Subject: Camera quadcopter for next season

Hello all,

We supply toys to a large retail chain, which reopens its terms with us every year. We need a small quadcopter with a camera, for beginners of 14 and up, that we can keep in the range for several seasons. Plan for 120,000 a year. Please use stock types for anything bought in.

Ready to fly, with everything fitted, it should stay within 380 x 380 mm and 130 mm high, and weigh no more than 160 g. It runs on 3.7 V, to suit our charging lead, and should draw about 16 W in a hover and fly for 0.12 hours, about seven minutes. At 3.7 V it must lift at least 1.25 times its own weight, or beginners can't save a bad descent.

It will be flown in living rooms and in calm, dry weather outside, at 5 to 35 °C. Beginners hit walls. A bump at 1 m/s, anywhere on the outside, must not bring anything into the turning blades. It lands on carpet and short grass, so keep the camera at least 30 mm off the ground.

The camera takes 2 MP stills and 720p video on a microSD card (11 x 15 x 1 mm), which the user can reach, and sends live pictures to a phone over Wi-Fi. The craft must answer our existing 2.4 GHz handset and meet EN 300 328. It needs lights that can be seen from below at dusk, and one switch that makes the rotors dead.

The user changes the battery without tools. Some parts may be packed loose, provided that a small cross-head screwdriver fits them, and worn blades too.

The maker will be an ordinary toy factory with its own toolroom, machining, sheet metal work, moulding, printing, electronics line and hand assembly. Its suppliers cover castings, stampings, turned and headed parts, springs, rubber, motors and cells.

Regards,
Product buying

## Design

**Lifting it on 16 W**

Power decides the layout, so I begin there. My working mass is 120 g, but a tally piece by piece comes to about 141 g with the leads. I size the drives for 141 g. Each rotor then carries 0.141 x 9.81 / 4 = 0.35 N in a hover.

Large, slow propellers lift most for each watt. I choose 135 mm, on shafts at the corners of a 180 mm square, which leaves about 45 mm between neighbouring tips. I estimate 4.1 mN m at 4,600 rpm for a hover, or 2.0 W a rotor.

A coreless motor of 8 x 20 mm gives a lasting 0.85 mN m, far too little to turn that propeller directly. With the same blade shape and thrust, torque goes with diameter, so direct drive would allow only 135 x 0.85 / 4.1 = 28 mm. The ideal hover power goes the other way, and would be almost five times as high. So I gear the motors down 6 to 1. At 88% efficiency the rotor gets 0.85 x 6 x 0.88 = 4.5 mN m lasting, against 4.1 needed, and 6.8 mN m at full throttle. That is under a tenth more than an estimate, so a lasting hover isn't shown. The propeller's torque has to be measured, and above 4.5 mN m the craft must get lighter.

Could the propeller be larger still? On the same square, the 380 mm limit would allow about 173 mm. That needs 4.1 x 173 / 135 = 5.3 mN m, more than the motor can sustain. I stay at 135 mm.

The supply follows. Each motor gives 2.0 / 0.88 = 2.3 W at its shaft and loses about 0.85 W, so four take 12.6 W. Camera and video sender take 0.55 A, or 2.0 W, and lights and controller about 0.4 W. That makes 15.0 W before losses in the switches and diodes. A 0.6 Ah cell holds 2.2 Wh, and 0.12 h at 16 W uses 1.9 Wh. At full throttle the motors take 4 x 1.8 A and the craft about 7.9 A. The cell is rated 25 C, or 15 A.

**Four drives**

The motor stands shaft down, 10.5 mm inboard of the rotor shaft. A nylon pinion of 10 teeth, module 0.3, drives an acetal wheel of 60. Unlike plastics wear each other less, and at 480,000 of each a year both are moulded, with teeth and bore in one mould half so that they run true.

The rotor shaft is stainless steel, 1.96 mm thick, in two sintered bronze bushes whose middles are 28 mm apart. Lift pulls the wheel's hub up against the lower bush, so the motor bears no thrust. A headed foot keeps the shaft from pulling through the wheel. Heading suits the quantity; the running length is then ground.

One gear carrier holds both bushes and the motor, so that a single moulding sets the gear centres. The motor can reach 70 to 85 °C by my estimate, and plain PP would relax its grip there. The carrier is therefore PP with 30% glass. Its sleeve is split, and grips the can as a spring with 0.09 mm of press.

Under each drive hangs a cage that covers the gears and reaches down to 30 mm above the ground. Six holes in its cup feed air to the motor. When the craft tips over a skid toward a rear corner, the cage touches at about 20°, well before the guard does.

**A shell that is also the frame**

One upper shell makes the canopy, all four arms and the drums that hold the drives. Separate arms would put a joint at each root, where the bending is greatest, and every loose joint would tilt a rotor. The lower shell closes the arms into boxes with 12 screws. Two ribs in each arm key into its rim.

The shells are PP with walls of about 0.7 mm. PP survives knocks and is light: at about 30 g for the two shells, ABS would add about 5 g. Moulding is the only sensible process for such shapes at this volume. Bosses are cored and ribs stay thin, and the upper shell is filled from the crown so that all arms fill alike.

**What meets the wall**

A bump at 1 m/s carries 0.5 x 0.141 x 1² = 70 mJ. I consider full rings round the rotors. They would add about 11 g, mostly where no wall can reach. I choose arcs of 124° instead, which face a flat wall ahead, behind or at either side. Each arc is a solid PP rod, 3.2 x 3.8 mm between its spokes, and is about 11 mm outside the blade tips at its middle. Its ends carry rounded balls, 5 mm from the tips.

These slender rods are a compromise. I estimate that a guard takes 90 mJ at its middle and 65 mJ beside a spoke before it reaches the blades, but only 17 mJ on a ball. A flat wall at the side meets the balls first. Between neighbouring guards, a chair leg, a door's edge or a hand misses the arcs altogether and reaches the blades. So does a shelf's edge above an arc's middle, which is only 102 mm high, with the blade tips at about 106 mm.

Rods must therefore join the ends of neighbouring guards into one closed bumper, and the arcs must rise to the blades' height and grow strong enough for a bump at 1 m/s all round. Four rods of 3.2 x 3.8 mm, two of them 156 mm long and two 115 mm, add about 6 g and leave 8 g for stronger arcs before the craft reaches the 155 g that the motors can hold up for long; there a hover would take about 12.6 x (155 / 141)^1.5 + 2.4 = 16.9 W before switching losses, so strength, heat and flight time have to be tested at the real mass. Rods alone wouldn't do, since they pass a knock on to the balls, which are the weakest places. Two things have to be worked out first: a section for the arcs that takes 0.5 x 0.155 x 1² = 78 mJ, the bump of a 155 g craft, at their ends too, and a joint between rod and ball that the buyer can close with a small screwdriver when the guards are packed loose.

**Belly, camera and ground**

The cell lies in a belly bay behind the centre, which leaves the nose free for the camera. An ABS door swings on two pins and shuts with a moulded U-shaped spring, so no tool is needed. The cell has a keyed plug.

The camera is a bought board with lens and card holder. It sits with the Wi-Fi sender in a small two-part housing, vented above and below. The card ends flush with the rear wall. Two screws close the housing, and two more hold it under the nose.

The housing reaches down to 40 mm above the ground, on skids 64 mm tall. Legs under the rotors would also do, but a knock on their feet would act 67 mm below the drums' rims instead of 37 mm. Each skid hooks over the belly's floor and takes two screws.

**Wires and control**

One flight board carries the controller, gyro, 2.4 GHz receiver and motor switches. Its aerial is a quarter wave of wire, 31 mm long. The slide switch only steers transistors, since it couldn't carry 7.9 A itself, but they cut the motors as well as the controller. Motor and lamp leads run inside the arms to keyed sockets. The motor leads have loops, so the belly can be held 60 mm off the upper shell while they are plugged in. Clear SAN lenses under the arms cover the lights.

**Building and mending it**

The upper shell lies on its back. Pod tops go in first, then the finished drives, then the cages, whose two screws also clamp the carrier. The belly is fitted out separately, plugged in and screwed on. Cell, door and camera follow. Skids and guards can be packed loose, with the propellers, which go on after the guards. All 36 main screws are one size, 1.4 x 5 mm; four of 1 x 5 mm hold the propellers. A cage comes off with two screws to clean the gears.

**Check against the brief**

These verdicts are for the model as it is drawn, with arcs. The closed bumper and its stronger arcs have yet to be drawn in, and the craft can't be released without them.

- Size: met, about 341 x 341 x 115 mm over the guards, within 380 x 380 x 130 mm.
- Mass: met on the tally at 141 g of 160 g; to be weighed. There is little to spare: the motors' lasting torque holds up 141 x 4.5 / 4.1 = 155 g.
- Supply and 16 W: the 3.7 V supply is met. The sum is 15.0 W plus switching losses; to be tested. The bumper can bring it to 16.9 W, so mass must be saved or the buyer asked. The buyer must also say whether a BT2.0 plug fits the charging lead.
- Flight of 0.12 h: not shown. It takes 86% of the cell's rated charge, and cold and a high current leave less; to be tested at 5 °C too, with a larger cell if it falls short.
- Lift: an estimated 230 g at 3.7 V, or 1.6 times the weight against 1.25; to be tested.
- Bump at 1 m/s: missed. The arc's middle passes by estimate, the place beside a spoke falls just short, and a ball is good for only about 0.5 m/s. Between the guards and above the arcs' middles the blades are open. Whether the balls, 8 mm above the blades, hold off a ceiling has to be worked out. Thicker rods would help, but their mass would eat into the motors' small torque margin in a hover.
- Camera off the ground: met, 40 mm against 30 mm.
- Camera and Wi-Fi: met by the bought units' ratings, 2 MP and 720p; the phone's app has yet to be settled.
- Card: its slot is open from behind, but the card ends flush, so taking it out by hand is to be tested; failing that, the housing needs a finger notch.
- Handset and EN 300 328: to be tested, once the buyer has given the handset's protocol.
- Lights: fitted; visibility at dusk to be tested.
- Switch: met, it cuts the drives.
- Battery without tools: met; the latch's force and life are to be tested.
- Loose parts and blades: met, all with cross-head screws.
- Heat at 35 °C: to be tested, at the motor sleeves above all.
- Stock types: met for the bought units.

One more weak spot: a sideways knock of about 18 N on a skid's toe, with the body held, would bend it for good. That stays open: its 0.7 mm walls must grow thicker where it would bend, though the skid can be replaced.

design.py (build123d, millimetres) builds the pieces and their assembly, and ends with product, the parts list, where each made piece names the folder of its shop programs. Its other words: bodies: what moves as one, the first standing still; joins: how the copies of a body hold; joints: a tree, each at 0 in the pose drawn; after: joints that move first; holds_by: the pair that keeps a setting, or hand, or load; couples: gears, screws, belts and cables; cables: drawn only; order: each copy with the way it comes from, and how far; show: about six seconds of the product at work; limbs: a latch, tab or flap that bends as part of its piece; yearly: how many are made in a year; spec: the ratings, loads, sizes and flows of such a product; drives: what moves each axis; balances: it walks, flies, swims or balances. Part 1 of 2:

FILE: design.py
"""Toy camera quadcopter: four geared rotors on an X-shaped shell. The nose points to -y, so the craft's left is +x."""
import math
from bisect import bisect
from functools import cache
from itertools import accumulate

from build123d import *


BASE = (Align.CENTER, Align.CENTER, Align.MIN)
WALL = 0.8  # gear carriers
SKIN = 0.7  # upper shell
COVER = 0.75  # camera housing
CAP = 0.72  # pod tops
THIN = 0.7  # lower shell and cages
DRAFT = 1

# Rotors: front left, rear left, rear right, front right
SPACING = 180
CORNERS = [(1, -1), (1, 1), (-1, 1), (-1, -1)]
ROTORS = ["front left", "rear left", "rear right", "front right"]
SENSES = [1, -1, 1, -1]  # 1: anticlockwise from above, propeller B; the other diagonal has the other hand, or it couldn't hover
HEADINGS = [50, 320, 47, 139]  # of the blades
POD_TURN = 53  # pods and guards point this far from the x axis

# Tapping screws
SCREW_D, SCREW_L = 1.4, 5
HUB_SCREW_D, HUB_SCREW_L = 1, 5
PILOT_D, CLEAR_D, BOSS_D = 1.1, 1.6, 2.8
WELL_D, WELL_FLOOR, SPIGOT = 2.9, 1, 0.8  # a screw's well, and how deep the boss above it sits in its top

# Upper shell
RIM = 67
BLEND = 4
# Contours of nose, hump and canopy: height, half width, front, rear
FUSELAGE = [(RIM, 35, -45, 58, 0), (74, 34.5, -44.5, 57, 0), (81, 33, -41.5, 54, 1), (86.5, 29.5, -36, 48, 2.5), (88, 25.5, -34, 43, 3),
            (91, 24.5, -28, 41, 3), (95.5, 21, -13, 35, 2.5), (98.5, 12, 1, 26, 0.4), (99, 1, 12.5, 15, 0)]
EGG = 0.14  # the contours are this much fuller behind than ahead
# The two arms of one side, from pod to pod: outer rim x, y, inner rim x, y, height of the top
WING = [(99, -80, 81, -91, 77), (84, -62, 64, -71, 79.4), (68, -42, 45, -54.5, 82.5), (54, -26, 27, -43.5, 84), (43.5, -12, 8, -29, 85),
        (38.5, 0, 4, 0, 85.5),
        (43.5, 12, 8, 33, 85.5), (54, 26, 26, 48, 85), (68, 42, 44, 57.5, 83.5), (84, 62, 64, 72.5, 79.6), (99, 80, 81, 91, 77)]
ARM_SIDE = [(0, 0), (0.03, 0.3), (0.07, 0.6), (0.16, 0.77), (0.33, 0.93), (0.5, 0.99)]  # flank and bevel: inward and upward, in heights
STRAKE = [(74, 0.5), (74.3, 0.5), (74.6, 0.5), (74.9, 0.5), (75.2, 0.4), (75.5, -0.1)]  # on both flanks, from the pod inward: height, stand-off
WING_SECTIONS = 21
FRAMES = [(2, 72), (5, 75.5)]  # an arm's ribs and screws: the section, counted from the pod, and the height of the joint
FRAME_FOOT, FRAME_DEPTH, LEAD_SLOT_X = RIM + 0.25, 2.9, 3.3
ROOT_SCREWS, ROOT_JOINT = [(s * x, y) for s in (1, -1) for x, y in ((31, -20), (22, 37))], 77.5

# Pods: x points outward from the shaft
DRUM_R, DRUM_X, DECK = 17.5, -3.2, 80
VENT_TURN, VENT_R = 58, 12.9
SEAM_R, SEAM_W, SEAM_DEPTH = 15.2, 0.6, 0.15  # the ring round the deck
NOTCH_X, NOTCH_W, NOTCH_DEPTH = 13.5, 2.4, 1  # in the deck's outboard edge
EAR_Y = 14  # screws of cage and carrier, on the drum's cross axis
SEAT_TURNS = (35, -35, 122, -122)  # ribs in the drum that the cage's flange bears on
TOWER = [(8.7, DECK - SKIN), (8.5, 87), (7.9, 87.3), (7.3, 91), (5.9, 91.3), (5.2, 94)]  # radius, height
TOWER_TOP = TOWER[-1][1]
HUMP_R, HUMP_TOP, HUMP_EDGE = 8, 89, 3

# Motor and power switch as sold
CORELESS_MOTOR_D = 8  # can diameter
CORELESS_MOTOR_L = 20  # can length, without the front bearing's nose
CORELESS_MOTOR_SHAFT = 1.0  # shaft diameter
CORELESS_MOTOR_E = 5  # shaft length from the front face
CORELESS_MOTOR_NOSE = 3  # diameter of the front bearing's nose
CORELESS_MOTOR_WIRE = 0.8  # lead diameter over its sleeve
SLIDE_SWITCH_L = 8.6  # body length along the travel
SLIDE_SWITCH_W = 4.4  # body width
SLIDE_SWITCH_H = 4.5  # body height, along the lever
SLIDE_SWITCH_TURN = 0  # 0: lever up from the board, 90: lever level with the board
SLIDE_SWITCH_MID = 2.25  # height of the body's middle above the board
SLIDE_SWITCH_LEVER = 4  # how far the lever stands out
SLIDE_SWITCH_LEVER_X = 2  # lever size along the travel
SLIDE_SWITCH_LEVER_Y = 1.5  # lever size across
SLIDE_SWITCH_TRAVEL = 2  # travel from one position to the next
SLIDE_SWITCH_WAYS = 2  # positions
SLIDE_SWITCH_PINS = [[-2, 0], [0, 0], [2, 0]]  # pins' places on the board, x and y
SLIDE_SWITCH_PEGS = [-4.1, 4.1]  # x of the frame's solder legs, if it has them
SLIDE_SWITCH_PIN = 0.6  # pin width

# Drive
MODULE, PINION_TEETH, WHEEL_TEETH, SHIFT, BACKLASH = 0.3, 10, 60, 0.3, 0.1
CENTRES = MODULE * (PINION_TEETH + WHEEL_TEETH) / 2
RATIO = WHEEL_TEETH / PINION_TEETH
MOTOR_Z, SLEEVE_L, SLEEVE_SLOT = 65, 10, 1.5
BUSH_BORE, BUSH_D, BUSH_L = 2, 4, 2
MOTOR_PRESS, BUSH_PRESS, PINION_PRESS = 0.09, 0.03, 0.03
END_PLAY = 0.2
CARRIER_Z, TUBE_R = 64, 2.8
WHEEL_Z, WHEEL_FACE, WHEEL_HUB_D, WHEEL_FOOT_D = 60.8, 2, 4, 5.6
PINION_Z, PINION_FACE = 60.2, 3.2
SHAFT_D, SHAFT_L, SHAFT_FOOT_D, SHAFT_FOOT_L, SHAFT_HEAD_D, SHAFT_HEAD_H = 1.96, 38, 2, 3, 3, 0.6
CROSS_HOLE_D = 1.05  # for the hub screw
FLAT_Z, FLAT_AT = 95, 0.7  # the flat that clocks the propeller: where it begins, and its distance from the axis

# Cage foot: height, radius round the shaft, radius round the motor
FLANGE_TOP = RIM + 0.2
EAR_TOP, EAR_PAD = FLANGE_TOP + 0.9, 1.2
CUP_Z, CAGE_Z, CAGE_EDGE = 58.6, 30, 0.5
CAGE = [(FLANGE_TOP, 12.4, 8.3), (CUP_Z, 11.8, 5.4), (CAGE_Z, 11.5, 4.6)]
CAGE_HOLLOW = [(CUP_Z, 10.52, 4), (CAGE_Z - 1, 10.79, 4.3)]
CUP_VENT_R, CUP_VENT_D = 6.4, 5.2  # air for the motor
PIP_D, PIP_TOP = 1.6, 59.85  # holds the shaft up while its propeller is off
CAGE_BACK = [(1, CAGE_Z), (-2.5, 43), (-8, 53), (-14.5, CUP_Z)]  # inboard edge of the side struts
WINDOW_TURN = 45
CAGE_WINDOW = [(-5.7, 37), (5.3, 37), (9.1, 56.5), (-6.1, 56.5)]  # across, height

# Propeller: radius, leading edge, trailing edge, and the heights of these edges
HUB_D, HUB_Z, HUB_TOP, ROOT_Z, CROSS_Z = 6, TOWER_TOP + END_PLAY, 107.2, 104.8, 96.7
BLADE = [(1.5, 2.2, -2.2, ROOT_Z, ROOT_Z), (8, 3.8, -4, 105.8, 103.2), (13, 5.2, -12.5, 106.4, 99.3), (17, 5.7, -12.8, 106.6, 99.2), (30, 6.5, -11.5, 106.8, 100.4),
         (45, 6, -10, 106.8, 102.2), (59, 5.2, -8.6, 106.6, 103.9), (62, 5, -8, 106.6, 104.1), (67.5, 4.4, 1.5, 106.5, 106)]
CROSS_SEAT = HUB_D / 2 - 0.3  # of the hub screw's head, from the axis
CAMBER, BLADE_ROOT_T, BLADE_TIP_T = 0.05, 1.5, 0.92
EDGE_LAND = 0.7  # the edges are as thick as PP needs to fill them

# Guard
GUARD_SPAN = 62
GUARD_MIDDLE, GUARD_END = (80.5, 98.3), (77, 108.3)  # radius and height of the arc's underside
ARC_MIDDLE, ARC_END, SPOKE_W = (3.2, 3.8), (2.7, 2.9), 2.8  # width and height of the solid rods
BALL_D, BALL_H, BALL_CORE_D = 8.8, 12, 5.6
SPOKE_TURN, SPOKE_ROOT = 30, (-3, 10.6)
SPOKE = [(0, DECK, 84.8), (20, DECK, 84.8), (42, DECK, 84.6), (56, DECK, 84.5), (64, 84, 89.2), (71, 91, 97), (76.3, 99.4, 103.6)]  # along, underside, top
COLLAR_R, COLLAR_TOP, COLLAR_SPAN = 10.5, 86.5, 120
GUARD_BOSS_X, GUARD_BOSS_D, GUARD_SEAT = 11.6, 5, DECK + 1.2
PEG_X, PEG_Y, PEG_D, PEG_L = 2, 12.6, 1.8, 2

# Lower shell: inset from the rim, height
FLOOR = 64
FLOOR_TOP = FLOOR + THIN
TRAY = [(0.95, RIM + 1), (1.2, 65.5), (2.8, FLOOR)]
TRAY_ROOM = [(1.62, RIM + 1.5), (1.9, 65.8), (3.1, FLOOR_TOP)]
BAY_W, BAY_FRONT, BAY_REAR, BAY_Z, BAY_ROOF = 33.2, -5.2, 47.6, 58, 67.3
CELL, CELL_AT = (25, 42.5, 7.5), (-3.4, 19, 59.7)  # a 752540 pouch and the protection board that is taped to its end
CELL_END, CELL_ROOM, CELL_PAD = (20, 3), 44, (20, 6, 1.2)
CHANNEL_X, PLUG_Y, PLUG_Z = 13.4, 24, 63.2
PLUG = (3.6, 7, 6.6)
SUPPLY_D, SUPPLY_PINCH = 1.8, 0.06  # 20 AWG silicone leads, and what their slot in the roof takes off them
HINGE_Y, HINGE_Z, HINGE_D, HINGE_GRIP, DOOR_T = -3.5, 58.9, 1.7, 0.7, 1
HINGE_LUG = (14, 56.8)  # its length, and the height of its lower edge
DOOR_Z = HINGE_Z - DOOR_T
LATCH_W, LATCH_T, LATCH_FOOT, LATCH_TOP, TAB_Z, TAB_LIP = 10, 1.4, 41.4, 69.5, 54.2, 1.1
CATCH_Y, CATCH_Z, BARB, BARB_RAKE = 46.5, 59.7, 1.2, 20  # the barb's underside is raked, since it dips as the spring closes
SWITCH_Y, SWITCH_Z = 52.1, FLOOR_TOP + SLIDE_SWITCH_H
BELLY_SOCKET_Y = -35
BACKING_X, BACKING_L = 2.45, 12  # two ribs of the nose stand over this socket's ends, beside its leads
ARM_VENT, ARM_VENT_X, ARM_VENT_Y = 22, -32.5, (-1.2, 1)  # its size, and its place from the lamp of a front and a rear arm
HOOK_W, HOOK_BARB = 3, 0.45  # of the snap hooks
LAMP_AT, LAMP_TURN, LAMP_PEGS, LAMP_PEG_D = (63, 56.5), 44, 22, 1.4
LENS_L, LENS_W, LENS_DEPTH, LENS_T = 19, 6.5, 2, 0.85
LED_BOARD, LED_BOARD_CORNER, LED_PADS = (26, 5.4, 0.8), 2, (-6.5, 2)  # the leads' holes: place and pitch
LED_BOARD_TOP = FLOOR_TOP + LENS_T + LED_BOARD[2]

# Flight board
BOARD, BOARD_SHIFT, BOARD_Y, BOARD_Z, BOARD_CORNER = (44, 40, 0.8), 3, 3, 73.6, 3  # its outline is shifted toward the inlet
BOARD_HOLES = (26, 33)
MOTOR_SOCKETS = [(sx * 15, sy * 9.6) for sx, sy in CORNERS]
LED_SOCKETS = [(sx * 7.2, sy * 17) for sx, sy in CORNERS]
CAMERA_SOCKET, SWITCH_SOCKET, AERIAL_PAD = (0, -17), (0, 17.2), (-17, 0)
# Each keyed socket is turned as its footprint is, so that like plugs have their plus on the same pin
MOTOR_SOCKET_TURNS, LED_SOCKET_TURNS, CAMERA_SOCKET_TURN = [90 * sx for sx, sy in CORNERS], [90 + 90 * sy for sx, sy in CORNERS], 180
AERIAL_D, AERIAL_L, AERIAL_RISE = 0.8, 31, 15
BATTERY_PADS, BATTERY_PITCH = (CHANNEL_X, 0), 4.6
# Keyed connectors: the socket's length, width and height, the pitch, and the height with the plug in
JST_EH, JST_ZH = (7.5, 3.8, 6, 2.5, 8.1), (4.5, 3.5, 4.5, 1.5, 5.6)
PICOBLADE_2, PICOBLADE_3, PICOBLADE_FREE = (4.25, 3.2, 4.2, 1.25, 5.7), (5.5, 3.2, 4.2, 1.25, 5.7), (5.8, 3.4, 7, 1.25, 9.6)
SOCKET_WALL, SOCKET_DEPTH, PLUG_GRIP = 0.5, 2.5, 0.03

# Skid: the side view as y, z
SKID = [(-76, 0), (36, 0), (21, FLOOR), (-4, FLOOR)]
SKID_WINDOW = [(-22, 15), (27, 13), (17.5, 54)]
SKID_IN, SKID_IN_LEAN, SKID_OUT, SKID_OUT_LEAN = 31, 0.13, 44, 0.095  # x of its two sides on the floor, and their slopes
TOE_PAD, TOE_PAD_RISE = [(-68, 3.6), (-40, 3.6), (-47, 21)], 3.6
SKID_SCREW_X, SKID_SCREWS = 20.8, (0, 16)
HOOK_X, HOOK_Y, HOOK_TOE = (23.4, 34), 6, 2.2  # a rail that hooks over the lower shell's floor
SKID_WALL, SKID_FLANGE, SKID_ROOT = 0.7, 1.2, 1  # the front leg's wall gains SKID_ROOT, along y, toward its top
SKID_LIP_X = 37.8  # the wall round the window ends here: deep at its sill and shallow at its top

# Camera
CAMERA_W, CAMERA_FRONT, CAMERA_REAR, CAMERA_Z, CAMERA_HALF, CAMERA_EDGE = 39, -31, -7, 48.8, 9, 4.5
RING_D, BARREL_D, GLASS_D = 12, 7, 6.2
RING_EAR = (2.2, 3, 1.2)
CAMERA_BOARD, CAMERA_BOARD_Y, CARD = (24, 14, 0.8), -16, (11, 15, 1)  # a microSD card ends flush with the housing
CAMERA_POST, CAMERA_SCREW, CAMERA_LEAD_Y = (14.4, -20.5), (15, -12.5), -22.5
CAMERA_VENT, CAMERA_VENT_PITCH = (2, 9), 3.4  # in roof and floor
SENDER, SENDER_Y, SENDER_Z = (21, 12, 1.8), -15.6, 42.3

PODS = [Location((sx * SPACING / 2, sy * SPACING / 2, 0), (0, 0, sy * (90 - sx * (90 - POD_TURN)))) for sx, sy in CORNERS]
HUBS = [Location(pod.position, (0, 0, heading)) for pod, heading in zip(PODS, HEADINGS)]
LAMPS = [Location((sx * LAMP_AT[0], sy * LAMP_AT[1], 0), (0, 0, sy * (90 - sx * (90 - LAMP_TURN)))) for sx, sy in CORNERS]
EARS = [(DRUM_X, s * EAR_Y) for s in (1, -1)]
BELLY_SOCKET_TOP = FLOOR_TOP + PICOBLADE_FREE[2]
SKID_RIBS = [SKID_SCREWS[0], HOOK_Y + SKID_FLANGE + HOOK_TOE + 0.7, SKID_SCREWS[1]]
BOARD_SCREWS = [(sx * BOARD_HOLES[0] / 2, BOARD_Y + sy * BOARD_HOLES[1] / 2) for sx, sy in CORNERS]


def both(x, y):
    return [(x, y), (-x, y)]


def cone(x, y, z, d, to, draft=0.6):
    """A boss or pin that is d across at height z, and widens by its draft toward the height to."""
    return Solid.make_cone(d / 2, d / 2 + abs(to - z) * math.tan(math.radians(draft)), abs(to - z), Plane((x, y, z), z_dir=(0, 0, to - z)))


def pin(x, y, z, d, to):
    return Solid.make_cylinder(d / 2, abs(to - z), Plane((x, y, z), z_dir=(0, 0, to - z)))


def boss(x, y, z, to):
    """A boss for a tapping screw from its mouth at height z, cored all the way."""
    return cone(x, y, z, BOSS_D, to, 0.5) - cone(x, y, to, PILOT_D - 0.1, z, 0.5)


def well(x, y, joint, to, wall=0.0):
    """The well of a screw that holds a boss at the height of the joint, open down to the height to; with wall, its outside."""
    return cone(x, y, joint - WELL_FLOOR + wall, WELL_D + 2 * wall, to)


def rounded(points, radius):
    """A closed outline through the points, with round corners."""
    face = Face(Wire.make_polygon(points))
    return face.fillet_2d(radius, face.vertices()).outer_wire()


def wedge(x, y, z, w, l, to, draft=DRAFT, radius=0.0):
    """A rib or pocket that is w by l at height z, and widens by its draft toward the height to."""
    def outline(height, more):
        corners = [(x + sx * (w / 2 + more), y + sy * (l / 2 + more), height) for sx, sy in CORNERS]
        return rounded(corners, radius + more) if radius else Wire.make_polygon(corners)
    return Solid.make_loft([outline(z, 0), outline(to, abs(to - z) * math.tan(math.radians(draft)))], ruled=True)


def snap_hook(foot, grip):
    """A hook that stands beside x = 0 and catches what lies toward -x at the height grip, and the window under its barb."""
    lean, top = (grip - foot) * math.tan(math.radians(3)), grip + 1.3
    side = [(lean, foot), (lean + THIN + 0.15, foot), (THIN + 0.05, grip), (THIN, top), (0.15, top), (-HOOK_BARB, grip + 0.4), (-HOOK_BARB, grip), (0, grip)]
    hook = Solid.extrude(Face(Wire.make_polygon([(x, -HOOK_W, z) for x, z in side])), (0, 2 * HOOK_W, 0)) & wedge(0, 0, top + 1, 6, HOOK_W - 0.2, foot, 0.6)
    return hook, wedge(-0.55, 0, grip, 1.1, HOOK_W + 0.2, foot - 2, 3)


def faired(rows, count):
    """count rows at even steps along a fair curve that begins and ends on the given rows and is drawn toward the others."""
    rows = [tuple(2 * a - b for a, b in zip(rows[0], rows[1])), *rows, tuple(2 * a - b for a, b in zip(rows[-1], rows[-2]))]
    weights = lambda t: ((1 - t) ** 3, 3 * t ** 3 - 6 * t * t + 4, -3 * t ** 3 + 3 * t * t + 3 * t + 1, t ** 3)
    fine = [tuple(sum(w * v for w, v in zip(weights(k / 50), column)) / 6 for column in zip(*rows[i:i + 4]))
            for i in range(len(rows) - 3) for k in range(50)] + [rows[-2]]
    run = [0, *accumulate(math.dist(a, b) for a, b in zip(fine, fine[1:]))]
    spots = [(min(bisect(run, s), len(run) - 1), s) for s in (run[-1] * k / (count - 1) for k in range(count))]
    return [tuple(b + (a - b) * (run[i] - s) / (run[i] - run[i - 1]) for a, b in zip(fine[i - 1], fine[i])) for i, s in spots]


def heading_at(points, i, closed=False):
    """The way a row of points runs at its point i."""
    after, before = ((i + 1) % len(points), i - 1) if closed else (min(i + 1, len(points) - 1), max(i - 1, 0))
    return (points[after] - points[before]).normalized()


def inset(points, by, z, closed=False):
    """The row of points moved sideways to its left, at height z."""
    return [Vector(p.X, p.Y, z) + Vector(0, 0, 1).cross(heading_at(points, i, closed)).normalized() * by for i, p in enumerate(points)]


def ring(points):
    return Wire([Edge.make_spline(points, periodic=True, parameters=list(range(len(points) + 1)))])


def fuselage_contours():
    turns = [(math.sin(k * math.pi / 10), -math.cos(k * math.pi / 10)) for k in range(20)]
    return [[Vector(w * s * (1 + EGG * c), (front + rear) / 2 + c * (rear - front) / 2, z + rise * c) for s, c in turns]
            for z, w, front, rear, rise in faired(FUSELAGE, 26)]


def fuselage(wall=0.0):
    """Nose, hump and canopy; with wall, the room inside them, which runs past the rim."""
    rows = fuselage_contours()
    if wall:
        ribs = list(zip(*rows))
        rows = [[p - heading_at(row, i, True).cross(heading_at(ribs[i], k)).normalized() * wall for i, p in enumerate(row)] for k, row in enumerate(rows)]
        rows[0] = [Vector(p.X, p.Y, RIM - 0.3) for p in rows[0]]
        rows[-1] = [Vector(p.X, p.Y, FUSELAGE[-1][0] - wall) for p in rows[-1]]
    return Solid.make_loft([ring(row) for row in rows])


@cache
def wing_sections():
    rows = []
    for x0, y0, x1, y1, top in faired(WING, WING_SECTIONS):
        outer, inner, up = Vector(x0, y0, RIM), Vector(x1, y1, RIM), Vector(0, 0, top - RIM)
        across = (inner - outer).normalized() * up.Z
        near, far = ([rim + across * way * a + up * b for a, b in ARM_SIDE] for rim, way in ((outer, 1), (inner, -1)))
        rows.append(near + [near[-1] + (far[-1] - near[-1]) * f + up * (1 - ARM_SIDE[-1][1]) for f in (0.2, 0.5, 0.8)] + far[::-1])
    return rows


def wing(wall=0.0):
    """The left pair of arms; with wall, the room inside them, which runs past the rim."""
    rows = wing_sections()
    if wall:
        ribs, outer, rows = list(zip(*rows)), rows, []
        for k, row in enumerate(outer):
            square = Vector(0, 0, 1).cross(row[-1] - row[0]).normalized()
            inward = [heading_at(row, i).cross(heading_at(ribs[i], k)).normalized() for i in range(len(row))]
            inward = [n - square * n.dot(square) for n in inward]
            points = [p + n * (wall / n.dot(n)) for p, n in zip(row, inward)]
            rows.append([Vector(p.X, p.Y, RIM - 0.3) if i in (0, len(row) - 1) else p for i, p in enumerate(points)])
    steps = [0, *accumulate((1, 1, 0.8, 1, 0.8, 0.8, 1, 1, 0.8, 0.8, 1, 0.8, 1, 1))]
    return Solid.make_loft([Wire([Edge.make_spline(row, parameters=steps), Edge.make_line(row[-1], row[0])]) for row in rows])


def strakes():
    """The ridges along the flanks of the left arms. Their faces run straight down into the flanks."""
    rows, ridges = wing_sections(), []
    for arm in (rows[1:], rows[-2::-1]):
        for way in (1, -1):
            sections = []
            for row, (z, proud) in zip(arm, STRAKE):
                rim, low, high, *_, other = row[::way]
                out, at = (rim - other).normalized(), low + (high - low) * ((z - low.Z) / (high.Z - low.Z))
                corners = [(-1, 0.3), (proud, -0.1), (proud + 0.08, RIM + 0.5 - z), (-1, RIM + 0.5 - z)]
                sections.append(Wire.make_polygon([at + out * a + Vector(0, 0, b) for a, b in corners]))
            ridges.append(Solid.make_loft(sections))
    return ridges


def arm_frames(sx, sy):
    """An arm's two ribs, from the pod inward: the place, with x across the arm toward its outer rim, the width, and the height of the joint."""
    frames = []
    for k, joint in FRAMES:
        row = wing_sections()[k if sy < 0 else -1 - k]
        outer, inner = (Vector(sx * p.X, p.Y) for p in (row[0], row[-1]))
        frames.append((Location(Plane((outer + inner) / 2, x_dir=outer - inner, z_dir=(0, 0, 1))), (outer - inner).length, joint))
    return frames


def all_frames():
    return [frame for corner in CORNERS for frame in arm_frames(*corner)]


def shell_bosses():
    """Where the lower shell screws on: x, y and the height of the joint."""
    return [(place.position.X, place.position.Y, joint) for place, width, joint in all_frames()] + [(x, y, ROOT_JOINT) for x, y in ROOT_SCREWS]


def spot(place, x, y, z):
    return list((place * Location((x, y, z))).position)


def pod_outline(more, z):
    """The foot of tower and motor hump."""
    with BuildSketch(Plane.XY.offset(z)) as outline:
        Circle(TOWER[0][0] + more)
        with Locations((-CENTRES, 0)):
            Circle(HUMP_R + more)
    return outline.sketch


def wing_roots(body):
    """The edges in which the arms meet the fuselage."""
    return [e for e in body.edges() if e.center().Z > RIM + 2 and 3 < abs(e.center().X) < SPACING / 4]


@cache
def shell_skin():
    with BuildPart() as drum:
        with Locations((DRUM_X, 0, RIM)):
            Cone(DRUM_R, DRUM_R - 0.25, DECK - RIM, align=BASE)
        fillet(drum.edges().sort_by(Axis.Z)[-1], 0.9)
    with BuildPart() as skin:
        add(fuselage())
        add([wing(), wing().mirror(Plane.YZ)])
        fillet(wing_roots(skin), BLEND)
        add([ridge for left in strakes() for ridge in (left, left.mirror(Plane.YZ))])
        add([pod * drum.part for pod in PODS])
    return skin.part


def drum_fittings():
    """What hangs in a drum: the bosses of cage and guard with their ties, and the ribs that seat the cage's flange. They are."""
    with BuildPart() as fittings:
        for x, y in EARS:
            add(boss(x, y, EAR_TOP, DECK - SKIN / 2))
            add(wedge(x, math.copysign(DRUM_R - 1.25, y), EAR_TOP, THIN, 2.2, DECK, 0.5))
        add(wedge(GUARD_BOSS_X + 1, 0, GUARD_SEAT - SCREW_L - 0.3, BOSS_D + 2, BOSS_D, DECK, 0.6, 1.3))
        add([Location((DRUM_X, 0, 0), (0, 0, turn)) * wedge(DRUM_R - 1.2, 0, FLANGE_TOP, 2.2, THIN, DECK, 0.5) for turn in SEAT_TURNS])
    return fittings.part


def frame_rib(width, joint):
    """An arch across the arm: its feet key into the lower shell's rim, and a slot beside its boss grips the motor's leads. It is."""
    rib = wedge(0, 0, FRAME_FOOT, width + 2, THIN, joint + 10, 0.5) - wedge(0, 0, joint + 2.8, width - 2 * FRAME_DEPTH, 4, RIM - 1, 5)
    return rib.cut(wedge(-LEAD_SLOT_X, 0, joint + 5, 2 * CORELESS_MOTOR_WIRE, 4, joint, 0.6), pin(0, 0, joint, BOSS_D - 0.5, joint + 11))


@cache
def shell_room():
    """The hollow of the upper shell, less the bosses and ribs that hang in it."""
    drum, fittings = cone(DRUM_X, 0, DECK - SKIN, 2 * (DRUM_R - SKIN - 0.23), RIM - 0.3, DRAFT), drum_fittings()
    with BuildPart() as room:
        add(fuselage(SKIN))
        add([wing(SKIN), wing(SKIN).mirror(Plane.YZ)])
        fillet(wing_roots(room), BLEND + SKIN)
        add([pod * drum for pod in PODS])
        add([pod * fittings for pod in PODS], mode=Mode.SUBTRACT)
        add([boss(x, y, joint, joint + 9) for x, y, joint in shell_bosses()], mode=Mode.SUBTRACT)
        ribs = [place * frame_rib(width, joint) for place, width, joint in all_frames()]
        ribs += [lamp * wedge(0, 0, LED_BOARD_TOP + 0.1, 2, THIN, 86, 0.5) for lamp in LAMPS]  # these hold the LED boards down
        ribs += [wedge(x, y, SWITCH_Z + 0.1, THIN, 8, 90, 0.5) for x, y in both(3.1, SWITCH_Y + 2.8)]  # these take a finger's push on the switch
        ribs += [wedge(x, y, TRAY[0][1] + 0.1, 5, THIN, 84, 0.5) for x, y in both(WING[6][0] - 1.5, SKID_RIBS[1])]  # and these a landing on the skids
        ribs += [wedge(x, y, BELLY_SOCKET_TOP + 0.1, THIN, BACKING_L, 88, 0.5)  # these back the camera's socket while its plug is pushed in
                 for x, y in both(BACKING_X, BELLY_SOCKET_Y + (PICOBLADE_FREE[1] - BACKING_L) / 2)]
        add(ribs, mode=Mode.SUBTRACT)
    return room.part


@cache
def deck_holes():
    with BuildPart() as holes:
        extrude(pod_outline(0.1, DECK - SKIN), amount=SKIN + 0.5)
        add(pin(GUARD_BOSS_X, 0, GUARD_SEAT - SCREW_L - 0.3, PILOT_D, DECK + 0.5))
        add([pin(PEG_X, s * PEG_Y, DECK - SKIN, PEG_D + 0.15, DECK + 0.5) for s in (1, -1)])
        for s in (1, -1):
            add(Rot(0, 0, s * VENT_TURN) * wedge(VENT_R, 0, DECK - SKIN, 1, 3, DECK + 0.5, 3))
        add(wedge(NOTCH_X + 1, 0, DECK - NOTCH_DEPTH, 2, NOTCH_W, DECK + 0.5, 3))
        with BuildSketch(Plane.XY.offset(DECK - SEAM_DEPTH)), Locations((DRUM_X, 0)):
            Circle(SEAM_R + SEAM_W / 2)
            Circle(SEAM_R - SEAM_W / 2, mode=Mode.SUBTRACT)
        extrude(amount=SEAM_DEPTH + 0.5)
    return [pod * holes.part for pod in PODS]


def make_upper_shell():
    with BuildPart() as shell:
        add(shell_skin())
        add(shell_room(), mode=Mode.SUBTRACT)
        add(deck_holes(), mode=Mode.SUBTRACT)
    return shell.part


def tray(steps, drum_gap):
    """The X-shaped pan under the upper shell, or its room."""
    outer, inner = ([row[i] for row in wing_sections()] for i in (0, -1))
    def arms(by, z):
        a, b = inset(outer, by, z), inset(inner, -by, z)
        even = list(range(len(a)))
        return Wire([Edge.make_spline(a, parameters=even), Edge.make_line(a[-1], b[-1]), Edge.make_spline(b[::-1], parameters=even), Edge.make_line(b[0], a[0])])
    side = Solid.make_loft([arms(by, z) for by, z in steps], ruled=True)
    with BuildPart() as pan:
        add(Solid.make_loft([ring(inset(fuselage_contours()[0], by, z, True)) for by, z in steps], ruled=True))
        add([side, side.mirror(Plane.YZ)])
        add([pod * cone(DRUM_X, 0, RIM + 2, 2 * (DRUM_R + drum_gap), FLOOR - 1, DRAFT) for pod in PODS], mode=Mode.SUBTRACT)
    return pan.part


def bay(more, z, to, draft=DRAFT):
    return wedge(0, (BAY_FRONT + BAY_REAR) / 2, z, BAY_W + 2 * more, BAY_REAR - BAY_FRONT + 2 * more, to, draft, 1 + more)


def latch_window():
    front, rear = LATCH_FOOT - 0.6, BAY_REAR + THIN + 0.15
    return wedge(0, (front + rear) / 2, CATCH_Z, LATCH_W + 2, rear - front, LATCH_TOP, 3)


def hinge_eye(side, reach=2):
    """The closed eye of the door's hinge in one wall of the bay."""
    return Solid.make_cylinder(HINGE_D / 2 + 0.1, reach, Plane((side * (BAY_W / 2 - 0.1), HINGE_Y, HINGE_Z), z_dir=(side, 0, 0)))


def belly_hooks():
    """Two hooks that hold the camera's socket on the floor, each with its window."""
    hook, window = snap_hook(FLOOR_TOP - 0.3, BELLY_SOCKET_TOP + 0.05)
    places = [Location((0, BELLY_SOCKET_Y + s * (PICOBLADE_FREE[1] / 2 + 0.05), 0), (0, 0, 90 * s)) for s in (1, -1)]
    return [place * hook for place in places], [place * window for place in places]


def braced_vents(low, high):
    """Four triangular vents; the cross between them carries the shear of an arm's twist."""
    half, gap = ARM_VENT / 2, 1.1
    vent = Solid.extrude(Face(rounded([(gap, 0, low), (half, gap - half, low), (half, half - gap, low)], 0.6)), (0, 0, high - low))
    return [vent.rotate(Axis.Z, turn) for turn in range(0, 360, 90)]


def battery_bay():
    """A box above the lower shell's floor and a collar under it."""
    roof_top, (x, y, z) = BAY_ROOF + THIN, CELL_AT
    with BuildPart() as box:
        add([bay(THIN - 0.1, roof_top, FLOOR + 0.4, 0.6), bay(THIN, BAY_Z, FLOOR + 0.4, 0.6)])
        add(bay(-0.1, BAY_ROOF, BAY_Z - 0.1, 0.6), mode=Mode.SUBTRACT)
        add(wedge(x + CELL[0] / 2 + 0.95, y, z + 3, THIN, CELL[1] / 2, BAY_ROOF + 0.4, 0.6))
        add([wedge(x - 6.5, y + s * (CELL_ROOM + THIN) / 2, z + 3, 6, THIN, BAY_ROOF + 0.4, 0.6) for s in (1, -1)])
        add([wedge(s * (BAY_W / 2 - 0.4), BAY_REAR - 4, HINGE_Z + 0.05, 1.8, THIN, BAY_ROOF + 0.4, 0.6) for s in (1, -1)])  # the door shuts on these
        add(latch_window(), mode=Mode.SUBTRACT)
        add(wedge(0, (CATCH_Y + BAY_REAR + 0.5) / 2, BAY_Z, LATCH_W + 0.6, BAY_REAR + 0.5 - CATCH_Y, CATCH_Z, 0))  # catch
        # the hinge's eyes lie in lugs of the side walls, which slits free to spring over the door's pins
        add([wedge(s * (BAY_W + THIN) / 2, HINGE_Y + HINGE_LUG[0] / 2 - 1.5, HINGE_LUG[1], THIN, HINGE_LUG[0], BAY_Z + 0.2, 0) for s in (1, -1)])
        add([wedge(s * (BAY_W / 2 - 1.5), BAY_FRONT - 0.3, FLOOR - 0.1, 1.2, 1.4, BAY_Z - 1) for s in (1, -1)], mode=Mode.SUBTRACT)
        add([hinge_eye(1), hinge_eye(-1)], mode=Mode.SUBTRACT)
        # the supply's socket passes through a window in the roof, and its leads are then pushed into a slot that takes their pull
        slot_l, window_l = BATTERY_PITCH + SUPPLY_D + 1.4, PLUG[1] + 0.8
        add(wedge(CHANNEL_X, BOARD_Y + 0.3, roof_top + 2, SUPPLY_D + 2 * THIN, slot_l - 1, roof_top - 0.3, 0.6))
        add([wedge(CHANNEL_X, BOARD_Y + 0.5, BAY_ROOF - 0.2, SUPPLY_D - SUPPLY_PINCH, slot_l, roof_top + 3, 0.5),
             wedge(CHANNEL_X, BOARD_Y + (slot_l + window_l) / 2, BAY_ROOF - 0.2, PLUG[0] + 0.8, window_l, roof_top + 3, 3)], mode=Mode.SUBTRACT)
        add([wedge(x + 1, y + 7 * k - 18, BAY_ROOF - 0.2, 17.6, 5.6, roof_top + 0.5, 3, 1) for k in range(6)], mode=Mode.SUBTRACT)  # vents over the cell
    return box.part


def floor_openings():
    low, high, slot = FLOOR - 0.5, FLOOR_TOP + 0.5, SKID_FLANGE + HOOK_TOE + 0.7
    return [*(lamp * wedge(0, 0, low, LENS_L + 0.3, LENS_W + 0.3, high, 0, 3) for lamp in LAMPS),
            *(wedge(x, y, low, HOOK_X[1] - HOOK_X[0] + 0.4, slot, high, 0) for x, y in both(sum(HOOK_X) / 2, HOOK_Y + SKID_FLANGE + 0.1 - slot / 2)),
            wedge(0, SWITCH_Y, low, 3 + SLIDE_SWITCH_TRAVEL, 2.5, high, 0), wedge(0, BELLY_SOCKET_Y, low, PICOBLADE_FREE[0] - 0.7, 3, high, 0),
            *(lamp * Location((ARM_VENT_X, sx * sy * ARM_VENT_Y[sy > 0], 0)) * vent for lamp, (sx, sy) in zip(LAMPS, CORNERS) for vent in braced_vents(low, high)),
            *(wedge(4.6 * k, BAY_FRONT - 13, low, 3.4, 22, high, 0, 1) for k in range(-2, 3)),  # vents over the camera
            *(wedge(x, y, low, 3.4, 10, high, 0, 1) for k in range(3) for x, y in both(21.5 + 4.6 * k, BAY_FRONT - 6)),  # beside it
            *(wedge(x, y, low, 7, 4, high, 0, 1) for x, y in both(9.5, BELLY_SOCKET_Y + 2))]  # and ahead of it


def make_lower_shell():
    hooks, hook_windows = belly_hooks()
    ribs = [wedge(x, y, RIM + 2, 34, THIN, FLOOR, 0.6) for rib in SKID_RIBS for x, y in both(BAY_W / 2 + 17, rib)]  # over the skids
    ribs += [wedge(x, y, RIM, THIN, 16, FLOOR, 0.6) for x, y in both(CAMERA_POST[0] - 0.5, BAY_FRONT - 8)]  # over the camera's posts
    # the upper shell's ribs key into notches of the rim, and its bosses stand in the tops of the screws' wells
    holes = [place * wedge(0, 0, FRAME_FOOT - 0.1, width, THIN + 0.06, RIM + 2, 3) - pin(*spot(place, 0, 0, FLOOR), 10, DECK) for place, width, joint in all_frames()]
    fittings = [cone(x, y, joint + SPIGOT, WELL_D + 2 * THIN, FLOOR + 0.4) for x, y, joint in shell_bosses()]
    holes += [well(x, y, joint, FLOOR - 1) + pin(x, y, joint + 0.1, CLEAR_D, joint - 2) + cone(x, y, joint, BOSS_D + 0.1, joint + 2, 5) for x, y, joint in shell_bosses()]
    # a blade beside each arm's inner well grips the lamp's leads
    fittings += [arm_frames(*corner)[1][0] * wedge(-WELL_D / 2 - THIN - 1.65, 0, RIM + 3.5, THIN, 2, FLOOR + 0.4, 0.5) for corner in CORNERS]
    # bosses for the flight board, the skids and the camera
    for x, y in BOARD_SCREWS:
        foot = BAY_ROOF + THIN if y > BAY_FRONT else FLOOR_TOP
        fittings.append(cone(x, y, BOARD_Z, BOSS_D, foot - 0.3))
        holes.append(cone(x, y, foot, PILOT_D - 0.1, BOARD_Z))
    for x, y in [at for y in SKID_SCREWS for at in both(SKID_SCREW_X, y)] + both(*CAMERA_POST):
        fittings.append(cone(x, y, FLOOR + SCREW_L - 0.5, BOSS_D, FLOOR + 0.4))
        holes.append(pin(x, y, FLOOR, PILOT_D, FLOOR + SCREW_L))
    # pocket for the power switch, and hooks and ribs for the camera's socket
    fittings.append(wedge(0, SWITCH_Y, FLOOR_TOP + 2.8, SLIDE_SWITCH_L + 2 * THIN + 0.3, SLIDE_SWITCH_W + 2 * THIN + 0.3, FLOOR + 0.4))
    holes.append(wedge(0, SWITCH_Y, FLOOR_TOP, SLIDE_SWITCH_L + 0.2, SLIDE_SWITCH_W + 0.2, FLOOR_TOP + 3))
    fittings += hooks + [wedge(x, y, FLOOR_TOP + 2.8, THIN, 3, FLOOR + 0.4) for x, y in both((PICOBLADE_FREE[0] + THIN) / 2 + 0.15, BELLY_SOCKET_Y)]
    with BuildPart() as shell:
        add(tray(TRAY, 0.2))
        add([tray(TRAY_ROOM, 0.2 + THIN).cut(*ribs), bay(0.25, RIM + 2, BAY_Z, 0), latch_window()], mode=Mode.SUBTRACT)
        add([battery_bay(), *fittings])
        add(holes + hook_windows + floor_openings(), mode=Mode.SUBTRACT)
    return shell.part


def latch_outline():
    """The U-shaped spring of the door, as y, z: its outside, and the slot in it."""
    foot, heel, top, t = LATCH_FOOT, CATCH_Y, LATCH_TOP, LATCH_T
    outside = [(foot, DOOR_Z), (foot + 0.1, top - 0.9), (foot + 1, top), (heel - 2.1, top), (heel - 1.2, top - 1), (heel - 0.4, CATCH_Z + 3.6),
               (CATCH_Y + BARB, CATCH_Z + 1.1), (CATCH_Y + BARB, CATCH_Z), (heel + TAB_LIP, TAB_Z + 1.2), (heel + TAB_LIP, TAB_Z), (heel - t - 0.2, TAB_Z)]
    slot = [(heel - t - 0.3, CATCH_Z), (heel - 1.2 - t, top - t), (foot + t + 0.05, top - t), (foot + t - 0.05, DOOR_Z)]
    return outside, slot


def latch_throat(reach=2):
    """The room between the barb and the tab's lip, in which the catch lies."""
    low, high = TAB_Z + 1, CATCH_Z + 0.15
    side = [(CATCH_Y, low), (CATCH_Y + reach, low - 0.02 * reach), (CATCH_Y + reach, high + reach * math.tan(math.radians(BARB_RAKE))), (CATCH_Y, high)]
    return Solid.extrude(Face(Wire.make_polygon([(-LATCH_W, y, z) for y, z in side])), (2 * LATCH_W, 0, 0)) & Plane.XZ * wedge(0, high, -CATCH_Y, LATCH_W + 1, 30, -CATCH_Y - reach, 3)


def make_battery_door():
    outside, slot = latch_outline()
    front, rear, tip = HINGE_Y - HINGE_D / 2, BAY_REAR - 0.3, BAY_W / 2 + HINGE_GRIP
    with BuildPart() as door:
        with BuildSketch(Plane.XY.offset(DOOR_Z)):
            with Locations((0, (front + rear) / 2)):
                RectangleRounded(BAY_W - 0.4, rear - front, 1)
            with Locations((0, LATCH_FOOT + 0.5)):
                Rectangle(LATCH_W + 2.4, 10, align=(Align.CENTER, Align.MIN), mode=Mode.SUBTRACT)
            for dy, count in ((-10, 3), (10, 5)):  # vents, fewer where the open door bears on its stop
                with Locations((0, CELL_AT[1] - 3 + dy)), GridLocations(5, 0, count, 1):
                    SlotOverall(14, 3, rotation=90, mode=Mode.SUBTRACT)
        extrude(amount=DOOR_T)
        for s in (1, -1):
            with Locations(Location((s * (tip - 2), HINGE_Y, HINGE_Z), (0, 90, 0))):
                Cylinder(HINGE_D / 2, 4)
            with Locations(Location((s * tip, HINGE_Y, HINGE_Z + HINGE_D / 2), (0, 45, 0))):
                Box(1.2, 2 * HINGE_D, 1.2, mode=Mode.SUBTRACT)  # lead-in
        spring = Solid.extrude(Face(Wire.make_polygon([(-LATCH_W, y, z) for y, z in outside + slot])), (2 * LATCH_W, 0, 0))
        add((spring - latch_throat()) & wedge(0, CATCH_Y, LATCH_TOP + 1, LATCH_W - 0.3, 20, TAB_Z - 1, 0.6))
    return door.part


def make_led_lens():
    with BuildPart() as lens:
        with BuildSketch(Plane.XY.offset(FLOOR_TOP)):
            SlotOverall(LED_BOARD[0] - 1, LENS_W + 1.5)
        extrude(amount=LENS_T)
        add(wedge(0, 0, FLOOR - LENS_DEPTH, LENS_L - 0.2, LENS_W - 0.2, FLOOR_TOP, 2, 3))
        fillet(lens.edges().group_by(Axis.Z)[0], 1.5)
        add(wedge(0, 0, FLOOR - LENS_DEPTH + LENS_T, LENS_L - 2 * LENS_T - 0.2, LENS_W - 2 * LENS_T - 0.2, FLOOR_TOP + LENS_T, 2, 1.9), mode=Mode.SUBTRACT)
        add([pin(x, y, FLOOR_TOP, LAMP_PEG_D, LED_BOARD_TOP + 0.5) for x, y in both(LAMP_PEGS / 2, 0)])
    return lens.part


def make_led_board():
    with BuildPart() as board:
        with BuildSketch():
            RectangleRounded(*LED_BOARD[:2], LED_BOARD_CORNER)
            with GridLocations(LAMP_PEGS, 0, 2, 1):
                Circle(CLEAR_D / 2, mode=Mode.SUBTRACT)
        extrude(amount=LED_BOARD[2])
    return board.part


def make_flight_board():
    with BuildPart() as board:
        with BuildSketch():
            with Locations((BOARD_SHIFT, 0)):
                RectangleRounded(*BOARD[:2], BOARD_CORNER)
            with GridLocations(*BOARD_HOLES, 2, 2):
                Circle(CLEAR_D / 2, mode=Mode.SUBTRACT)
        extrude(amount=BOARD[2])
    return board.part


def pod_top_body(wall=0.0):
    """Stepped tower and motor hump; with wall, the room inside them."""
    foot = TOWER[0][1] - (SKIN + 1 if wall else 0)
    steps = [(r - wall * (0.85 if k else 1), z - wall) for k, (r, z) in enumerate(TOWER[1:])]  # the upper steps lean, and keep the same wall
    with BuildPart() as body:
        with BuildSketch(Plane.XZ):
            Polygon((0, foot), (TOWER[0][0] - wall, foot), *steps, (0, TOWER_TOP - wall), align=None)
        revolve(axis=Axis.Z)
        if not wall:
            fillet([e for e in body.edges().filter_by(GeomType.CIRCLE) if round(e.center().Z, 1) in (TOWER[3][1], TOWER_TOP)], 0.8)
        with BuildPart() as hump:
            with Locations((-CENTRES, 0, foot)):
                Cone(HUMP_R - wall, HUMP_R - 0.25 - wall, HUMP_TOP - wall - foot, align=BASE)
            fillet(hump.edges().sort_by(Axis.Z)[-1], HUMP_EDGE - wall)
    return body.part


def make_pod_top():
    with BuildPart() as top:
        add(pod_top_body())
        extrude(pod_outline(0.7, DECK - SKIN), amount=-CAP)  # flange under the deck
        add(pod_top_body(CAP), mode=Mode.SUBTRACT)
        # two ribs keep the motor from rising in its sleeve, and its leads leave between them
        add([wedge(-CENTRES, s * 3.2, MOTOR_Z + CORELESS_MOTOR_L + 0.2, 3, CAP, HUMP_TOP - CAP / 2, 0.6) for s in (1, -1)])
        add(pin(0, 0, TOWER_TOP - 2, 2 * TUBE_R + 0.15, TOWER_TOP), mode=Mode.SUBTRACT)
    return top.part


def sleeve_slot():
    """Splits the motor's sleeve down to its floor, so that its inboard half is a spring."""
    return wedge(-CENTRES, 0, MOTOR_Z + 0.3, SLEEVE_SLOT, CORELESS_MOTOR_D + 2 * WALL + 1, MOTOR_Z + SLEEVE_L + 1, 3)


def make_gear_carrier():
    seat, can, lead_in, sleeve_top = (BUSH_D - BUSH_PRESS) / 2, (CORELESS_MOTOR_D - MOTOR_PRESS) / 2, 0.25, MOTOR_Z + SLEEVE_L
    motor_axis = Axis((-CENTRES, 0, 0), (0, 0, 1))
    with BuildPart() as carrier:
        with BuildSketch(Plane.XY.offset(FLANGE_TOP)):  # cross bar
            Polygon((DRUM_X - 1.4, -EAR_Y), (DRUM_X + 1.4, -EAR_Y), (1.5, 0), (DRUM_X + 1.4, EAR_Y), (DRUM_X - 1.4, EAR_Y), (DRUM_X - 0.5, 0), align=None)
            with Locations(*EARS):
                Circle(1.8)
                Circle(CLEAR_D / 2, mode=Mode.SUBTRACT)
        extrude(amount=EAR_TOP - FLANGE_TOP)
        with BuildSketch(Plane.XZ):  # shaft tube
            Polygon((0, CARRIER_Z), (TUBE_R + 0.1, CARRIER_Z), (TUBE_R + 0.26, EAR_TOP), (TUBE_R, TOWER_TOP), (0, TOWER_TOP), align=None)
        revolve(axis=Axis.Z)
        with BuildSketch(Plane.XZ), Locations((-CENTRES, 0)):  # motor sleeve
            Polygon((0, CARRIER_Z), (can + WALL + 0.05, CARRIER_Z), (can + WALL + 0.13, EAR_TOP), (can + WALL + 0.04, sleeve_top), (0, sleeve_top), align=None)
        revolve(axis=motor_axis)
        add([wedge(-CENTRES / 2 + 0.7, 0, z, 4.6, WALL, EAR_TOP, 0.6) for z in (CARRIER_Z + 0.3, sleeve_top - 2)])  # web between them
        for x, y in EARS:  # gussets that carry a knock on the hub to the ears
            sections = [Wire.make_polygon([(TUBE_R - 0.5, -t / 2, z), (reach, -t / 2, z), (reach, t / 2, z), (TUBE_R - 0.5, t / 2, z)])
                        for z, reach, t in ((EAR_TOP - 0.5, math.hypot(x, y) - 2, WALL + 0.1), (EAR_TOP + 4, TUBE_R + 1, WALL))]
            add(Solid.make_loft(sections, ruled=True), rotation=(0, 0, math.degrees(math.atan2(y, x))))
        for turn in (0, 120, 240):  # ribs that hold the pod top up against the deck
            add(Rot(0, 0, turn) * wedge(TUBE_R, 0, TOWER_TOP - CAP, 1, WALL, EAR_TOP, 0.55))
        with BuildSketch(Plane.XZ):  # two bush seats, and the bore between them
            low, high = CARRIER_Z + BUSH_L, TOWER_TOP - BUSH_L
            Polygon((0, CARRIER_Z), (seat + lead_in, CARRIER_Z), (seat, CARRIER_Z + 0.3), (seat, low), (seat - 0.12, low), (seat - 0.25, (low + high) / 2),
                    (seat - 0.12, high), (seat, high), (seat, TOWER_TOP - 0.3), (seat + lead_in, TOWER_TOP), (0, TOWER_TOP), align=None)
        revolve(axis=Axis.Z, mode=Mode.SUBTRACT)
        # the hole that passes the pinion, a taper that centres the motor's nose, and a land that grips it where the sleeve springs
        with BuildSketch(Plane.XZ), Locations((-CENTRES, 0)):
            nose, grip = CORELESS_MOTOR_D / 2 - 0.02, sleeve_top - 3.2
            Polygon((0, CARRIER_Z), (2.9, CARRIER_Z), (2.95, MOTOR_Z), (nose, MOTOR_Z), (nose + 0.08, grip - 0.2), (can, grip),
                    (can, sleeve_top - 0.8), (can + lead_in, sleeve_top), (0, sleeve_top), align=None)
        revolve(axis=motor_axis, mode=Mode.SUBTRACT)
        add(sleeve_slot(), mode=Mode.SUBTRACT)
    return carrier.part


def gear_outline(teeth, shift):
    """Involute teeth of 20 degrees; one tooth points along +x."""
    pitch, pressure = MODULE * teeth / 2, math.radians(20)
    base, root, tip = pitch * math.cos(pressure), pitch - MODULE * (1.4 - shift), pitch + MODULE * (0.95 + shift)
    involute = lambda a: math.tan(a) - a
    half = lambda r: ((MODULE * (math.pi / 2 + 2 * shift * math.tan(pressure)) - BACKLASH / 2) / (2 * pitch)
                      + involute(pressure) - involute(math.acos(base / max(r, base))))
    low, edges = max(root, base), []
    for k in range(teeth):
        at = lambda r, side, k=k: Vector(r, 0).rotate(Axis.Z, 360 * k / teeth + side * math.degrees(half(r)))
        edges += [Edge.make_three_point_arc(at(low, s), at((low + tip) / 2, s), at(tip, s)) for s in (-1, 1)]
        edges += [Edge.make_line(at(root, s), at(low, s)) for s in (-1, 1) if low > root]
        edges += [Edge.make_line(at(tip, -1), at(tip, 1)), Edge.make_line(at(root, 1), at(root, -1, k + 1))]
    return Face(Wire(edges))


def make_gear_wheel():
    with BuildPart() as wheel:
        extrude(gear_outline(WHEEL_TEETH, -SHIFT), amount=WHEEL_FACE, dir=(0, 0, 1))
        add([cone(0, 0, WHEEL_FACE / 2 + s * 0.4, 15.2, WHEEL_FACE / 2 + s * 2, 3) for s in (1, -1)], mode=Mode.SUBTRACT)
        Cylinder(WHEEL_HUB_D / 2, CARRIER_Z - END_PLAY - WHEEL_Z, align=BASE)
        Cylinder(WHEEL_FOOT_D / 2, WHEEL_FACE / 2, align=BASE)
        with PolarLocations(5.1, 5):
            Hole(1.9)
        Hole(SHAFT_D / 2)
        add(cone(0, 0, 0.3, SHAFT_D, 0, 45), mode=Mode.SUBTRACT)
    return wheel.part


def make_pinion():
    with BuildPart() as pinion:
        extrude(gear_outline(PINION_TEETH, SHIFT), amount=PINION_FACE, dir=(0, 0, 1))
        Hole((CORELESS_MOTOR_SHAFT - PINION_PRESS) / 2)
    return pinion.part

def make_rotor_shaft():
    with BuildPart() as shaft:
        Cylinder(SHAFT_D / 2, SHAFT_L, align=BASE)
        chamfer(shaft.edges().sort_by(Axis.Z)[-1], 0.3)
        Cylinder(SHAFT_FOOT_D / 2, SHAFT_FOOT_L, align=BASE)  # knurled for the wheel and drawn plain
        add(pin(0, 0, 0, SHAFT_HEAD_D, -SHAFT_HEAD_H))
        with Locations(Location((0, 0, CROSS_Z - WHEEL_Z), (90, 0, 0))):
            Hole(CROSS_HOLE_D / 2)
        with Locations((0, -FLAT_AT, FLAT_Z - WHEEL_Z)):
            Box(SHAFT_D, SHAFT_D, SHAFT_L, align=(Align.CENTER, Align.MAX, Align.MIN), mode=Mode.SUBTRACT)
    return shaft.part


def teardrop(z, big, small):
    """The outline round a circle on the shaft and a smaller one on the motor."""
    cos = (small - big) / CENTRES
    a, b = ([Vector(x + r * cos, s * r * math.sqrt(1 - cos * cos), z) for s in (1, -1)] for x, r in ((0, big), (-CENTRES, small)))
    return Wire([Edge.make_three_point_arc(a[1], (big, 0, z), a[0]), Edge.make_line(a[0], b[0]),
                 Edge.make_three_point_arc(b[0], (-CENTRES - small, 0, z), b[1]), Edge.make_line(b[1], a[1])])


def cage_hollow():
    return Solid.make_loft([teardrop(*row) for row in CAGE_HOLLOW], ruled=True)


def cage_cup(wall):
    (top, big_top, small_top), (low, big, small) = CAGE[:2]
    return Solid.make_loft([teardrop(top, big_top - wall, small_top - wall), teardrop(low + wall, big - wall, small - 0.7 * wall)], ruled=True)


def cage_windows(reach=14):
    """The two windows, each widening outward."""
    middle = Vector(0, *(sum(v) / 4 for v in zip(*CAGE_WINDOW)))
    at = lambda x: rounded([middle + (Vector(0, y, z) - middle) * (1 + 0.007 * (x - 11)) + Vector(x, 0, 0) for y, z in CAGE_WINDOW], 1.2)
    window = (Solid.make_loft([at(4), at(reach)], ruled=True).rotate(Axis.Z, WINDOW_TURN) - cage_hollow()).solids().sort_by(SortBy.VOLUME)[-1]
    return [window, window.mirror(Plane.XZ)]


def make_cage_foot():
    with BuildPart() as cage:
        add(Solid.make_loft([teardrop(*row) for row in CAGE], ruled=True))
        fillet(cage.edges().group_by(Axis.Z)[0], CAGE_EDGE)
        add(pin(DRUM_X, 0, FLANGE_TOP, 2 * (DRUM_R - SKIN - 0.15), FLANGE_TOP - THIN))
        add([wedge(x, y - math.copysign(0.8, y), FLANGE_TOP - EAR_PAD, 6, 5.2, FLANGE_TOP - 0.3, 3, 2) for x, y in EARS])
        add([cage_cup(THIN), cage_hollow()], mode=Mode.SUBTRACT)
        add(pin(0, 0, CUP_Z + 0.3, PIP_D, PIP_TOP))
        add([Rot(0, 0, turn) * pin(CUP_VENT_R, 0, CUP_Z - 0.1, CUP_VENT_D, CUP_Z + 1) for turn in range(30, 360, 60)], mode=Mode.SUBTRACT)
        with BuildSketch(Plane.XZ):
            with BuildLine():
                Spline(*CAGE_BACK)
                Polyline(CAGE_BACK[-1], (-20, CUP_Z), (-20, CAGE_Z - 1), (CAGE_BACK[0][0], CAGE_Z - 1), CAGE_BACK[0])
            make_face()
        extrude(amount=DRUM_R, both=True, mode=Mode.SUBTRACT)
        add(cage_windows(), mode=Mode.SUBTRACT)
        add([pin(x, y, FLANGE_TOP, CLEAR_D, FLANGE_TOP - 2) for x, y in EARS], mode=Mode.SUBTRACT)
    with BuildPart() as square:  # its windows face +x and +y
        add(cage.part, rotation=(0, 0, WINDOW_TURN))
    return square.part


def blade_lines():
    """The blade's sections from root to tip: the mean line from the leading edge back, and the thickness."""
    for r, lead, trail, high, low in faired(BLADE, 25):
        line = [Vector(r, lead + (trail - lead) * f, high + (low - high) * f + 4 * CAMBER * (lead - trail) * f * (1 - f)) for f in (0, 0.25, 0.5, 0.75, 1)]
        yield line, BLADE_TIP_T + (BLADE_ROOT_T - BLADE_TIP_T) * (1 - r / BLADE[-1][0]) ** 4


def cross_hole(reach=HUB_D):
    """Pilot and spot face for the hub screw, along -y."""
    with BuildPart() as hole:
        with Locations(Location((0, 0, CROSS_Z), (90, 0, 0))):
            Cylinder(0.4 * HUB_SCREW_D, HUB_D + 1)
            with Locations((0, 0, CROSS_SEAT)):
                Cylinder(HUB_SCREW_D + 0.1, reach, align=BASE)
    return hole.part


def make_propeller_b():
    sections = []
    for line, thick in blade_lines():
        upper, lower = ([p + Vector(0, 0, s * (EDGE_LAND + (thick - EDGE_LAND) * f) / 2) for p, f in zip(line, (0, 1, 1, 0.7, 0))] for s in (1, -1))
        sections.append(Wire([Edge.make_spline(upper, parameters=[0, 1, 2, 3, 4]), Edge.make_line(upper[-1], lower[-1]),
                              Edge.make_spline(lower[::-1], parameters=[0, 1, 2, 3, 4]), Edge.make_line(lower[0], upper[0])]))
    with BuildPart() as propeller:
        with BuildSketch(Plane.XZ) as hub:
            Polygon((0, HUB_Z), (HUB_D / 2 - 0.1, HUB_Z), (HUB_D / 2 + 0.05, ROOT_Z), (HUB_D / 2 - 0.05, HUB_TOP), (0, HUB_TOP), align=None)
            fillet(hub.vertices().group_by(Axis.Y)[-1].sort_by(Axis.X)[-1], 0.7)
        revolve(axis=Axis.Z)
        with PolarLocations(0, 2):
            add(Solid.make_loft(sections))
        # the bore has the shaft's flat and ends on the shaft's top, so that the holes for the hub screw meet
        bore = pin(0, 0, HUB_Z, BUSH_BORE, WHEEL_Z + SHAFT_L) - wedge(0, -FLAT_AT - 1.03, FLAT_Z + 0.3, HUB_D, 2, HUB_TOP, 0)
        add([bore, cone(0, 0, HUB_Z + 0.3, BUSH_BORE, HUB_Z, 45), cone(0, 0, ROOT_Z, 1.2, CROSS_Z), cone(0, 0, ROOT_Z, 1.2, HUB_TOP)], mode=Mode.SUBTRACT)
        add(cross_hole(), mode=Mode.SUBTRACT)
    return propeller.part


def make_propeller_a():
    with BuildPart() as propeller:
        add(make_propeller_b().mirror(Plane.YZ))
    return propeller.part


def on_arc(turn):
    """The middle of the underside of the guard's arc, so many degrees from its middle."""
    share = (1 - math.cos(math.radians(turn))) / (1 - math.cos(math.radians(GUARD_SPAN)))
    r, z = (a + (b - a) * share for a, b in zip(GUARD_MIDDLE, GUARD_END))
    return Vector(r, 0, z).rotate(Axis.Z, turn)


def arc_stations(count=13):
    """Along the guard's arc: the middle of its underside, the way across it, its width and its height. It tapers from the spokes to the balls."""
    turns = [GUARD_SPAN * (2 * k / (count - 1) - 1) for k in range(count)]
    shares = [max(0, abs(turn) - SPOKE_TURN) / (GUARD_SPAN - SPOKE_TURN) for turn in turns]
    return [(on_arc(turn), Vector(1, 0).rotate(Axis.Z, turn), *(a + (b - a) * share for a, b in zip(ARC_MIDDLE, ARC_END))) for turn, share in zip(turns, shares)]


def spoke_stations():
    root, end = Vector(*SPOKE_ROOT), on_arc(SPOKE_TURN)
    way = (Vector(end.X, end.Y) - root).normalized()
    return [(root + way * along + Vector(0, 0, under), Vector(0, 0, 1).cross(way), SPOKE_W, top - under) for along, under, top in faired(SPOKE, 17)]


def rod(stations):
    """A solid, round-backed rod."""
    sections, up = [], Vector(0, 0, 1)
    for at, across, width, height in stations:
        flank = [(1.02, 0), (0.98, 0.45 * height), (0.68, 0.86 * height)]
        points = [at + across * width / 2 * a + up * z for a, z in flank + [(0, height)] + [(-a, z) for a, z in flank[::-1]]]
        sections.append(Wire([Edge.make_spline(points, parameters=[0, 1.2, 2.3, 3.3, 4.3, 5.4, 6.6]), Edge.make_line(points[-1], points[0])]))
    return Solid.make_loft(sections)


def ball_centres():
    return [on_arc(s * GUARD_SPAN) + Vector(0, 0, 0.7) for s in (1, -1)]


def guard_hollows():
    """The balls are cored from below."""
    return [cone(at.X, at.Y, at.Z + BALL_H / 2 - 2.6, BALL_CORE_D, at.Z - BALL_H / 2, 3) for at in ball_centres()]
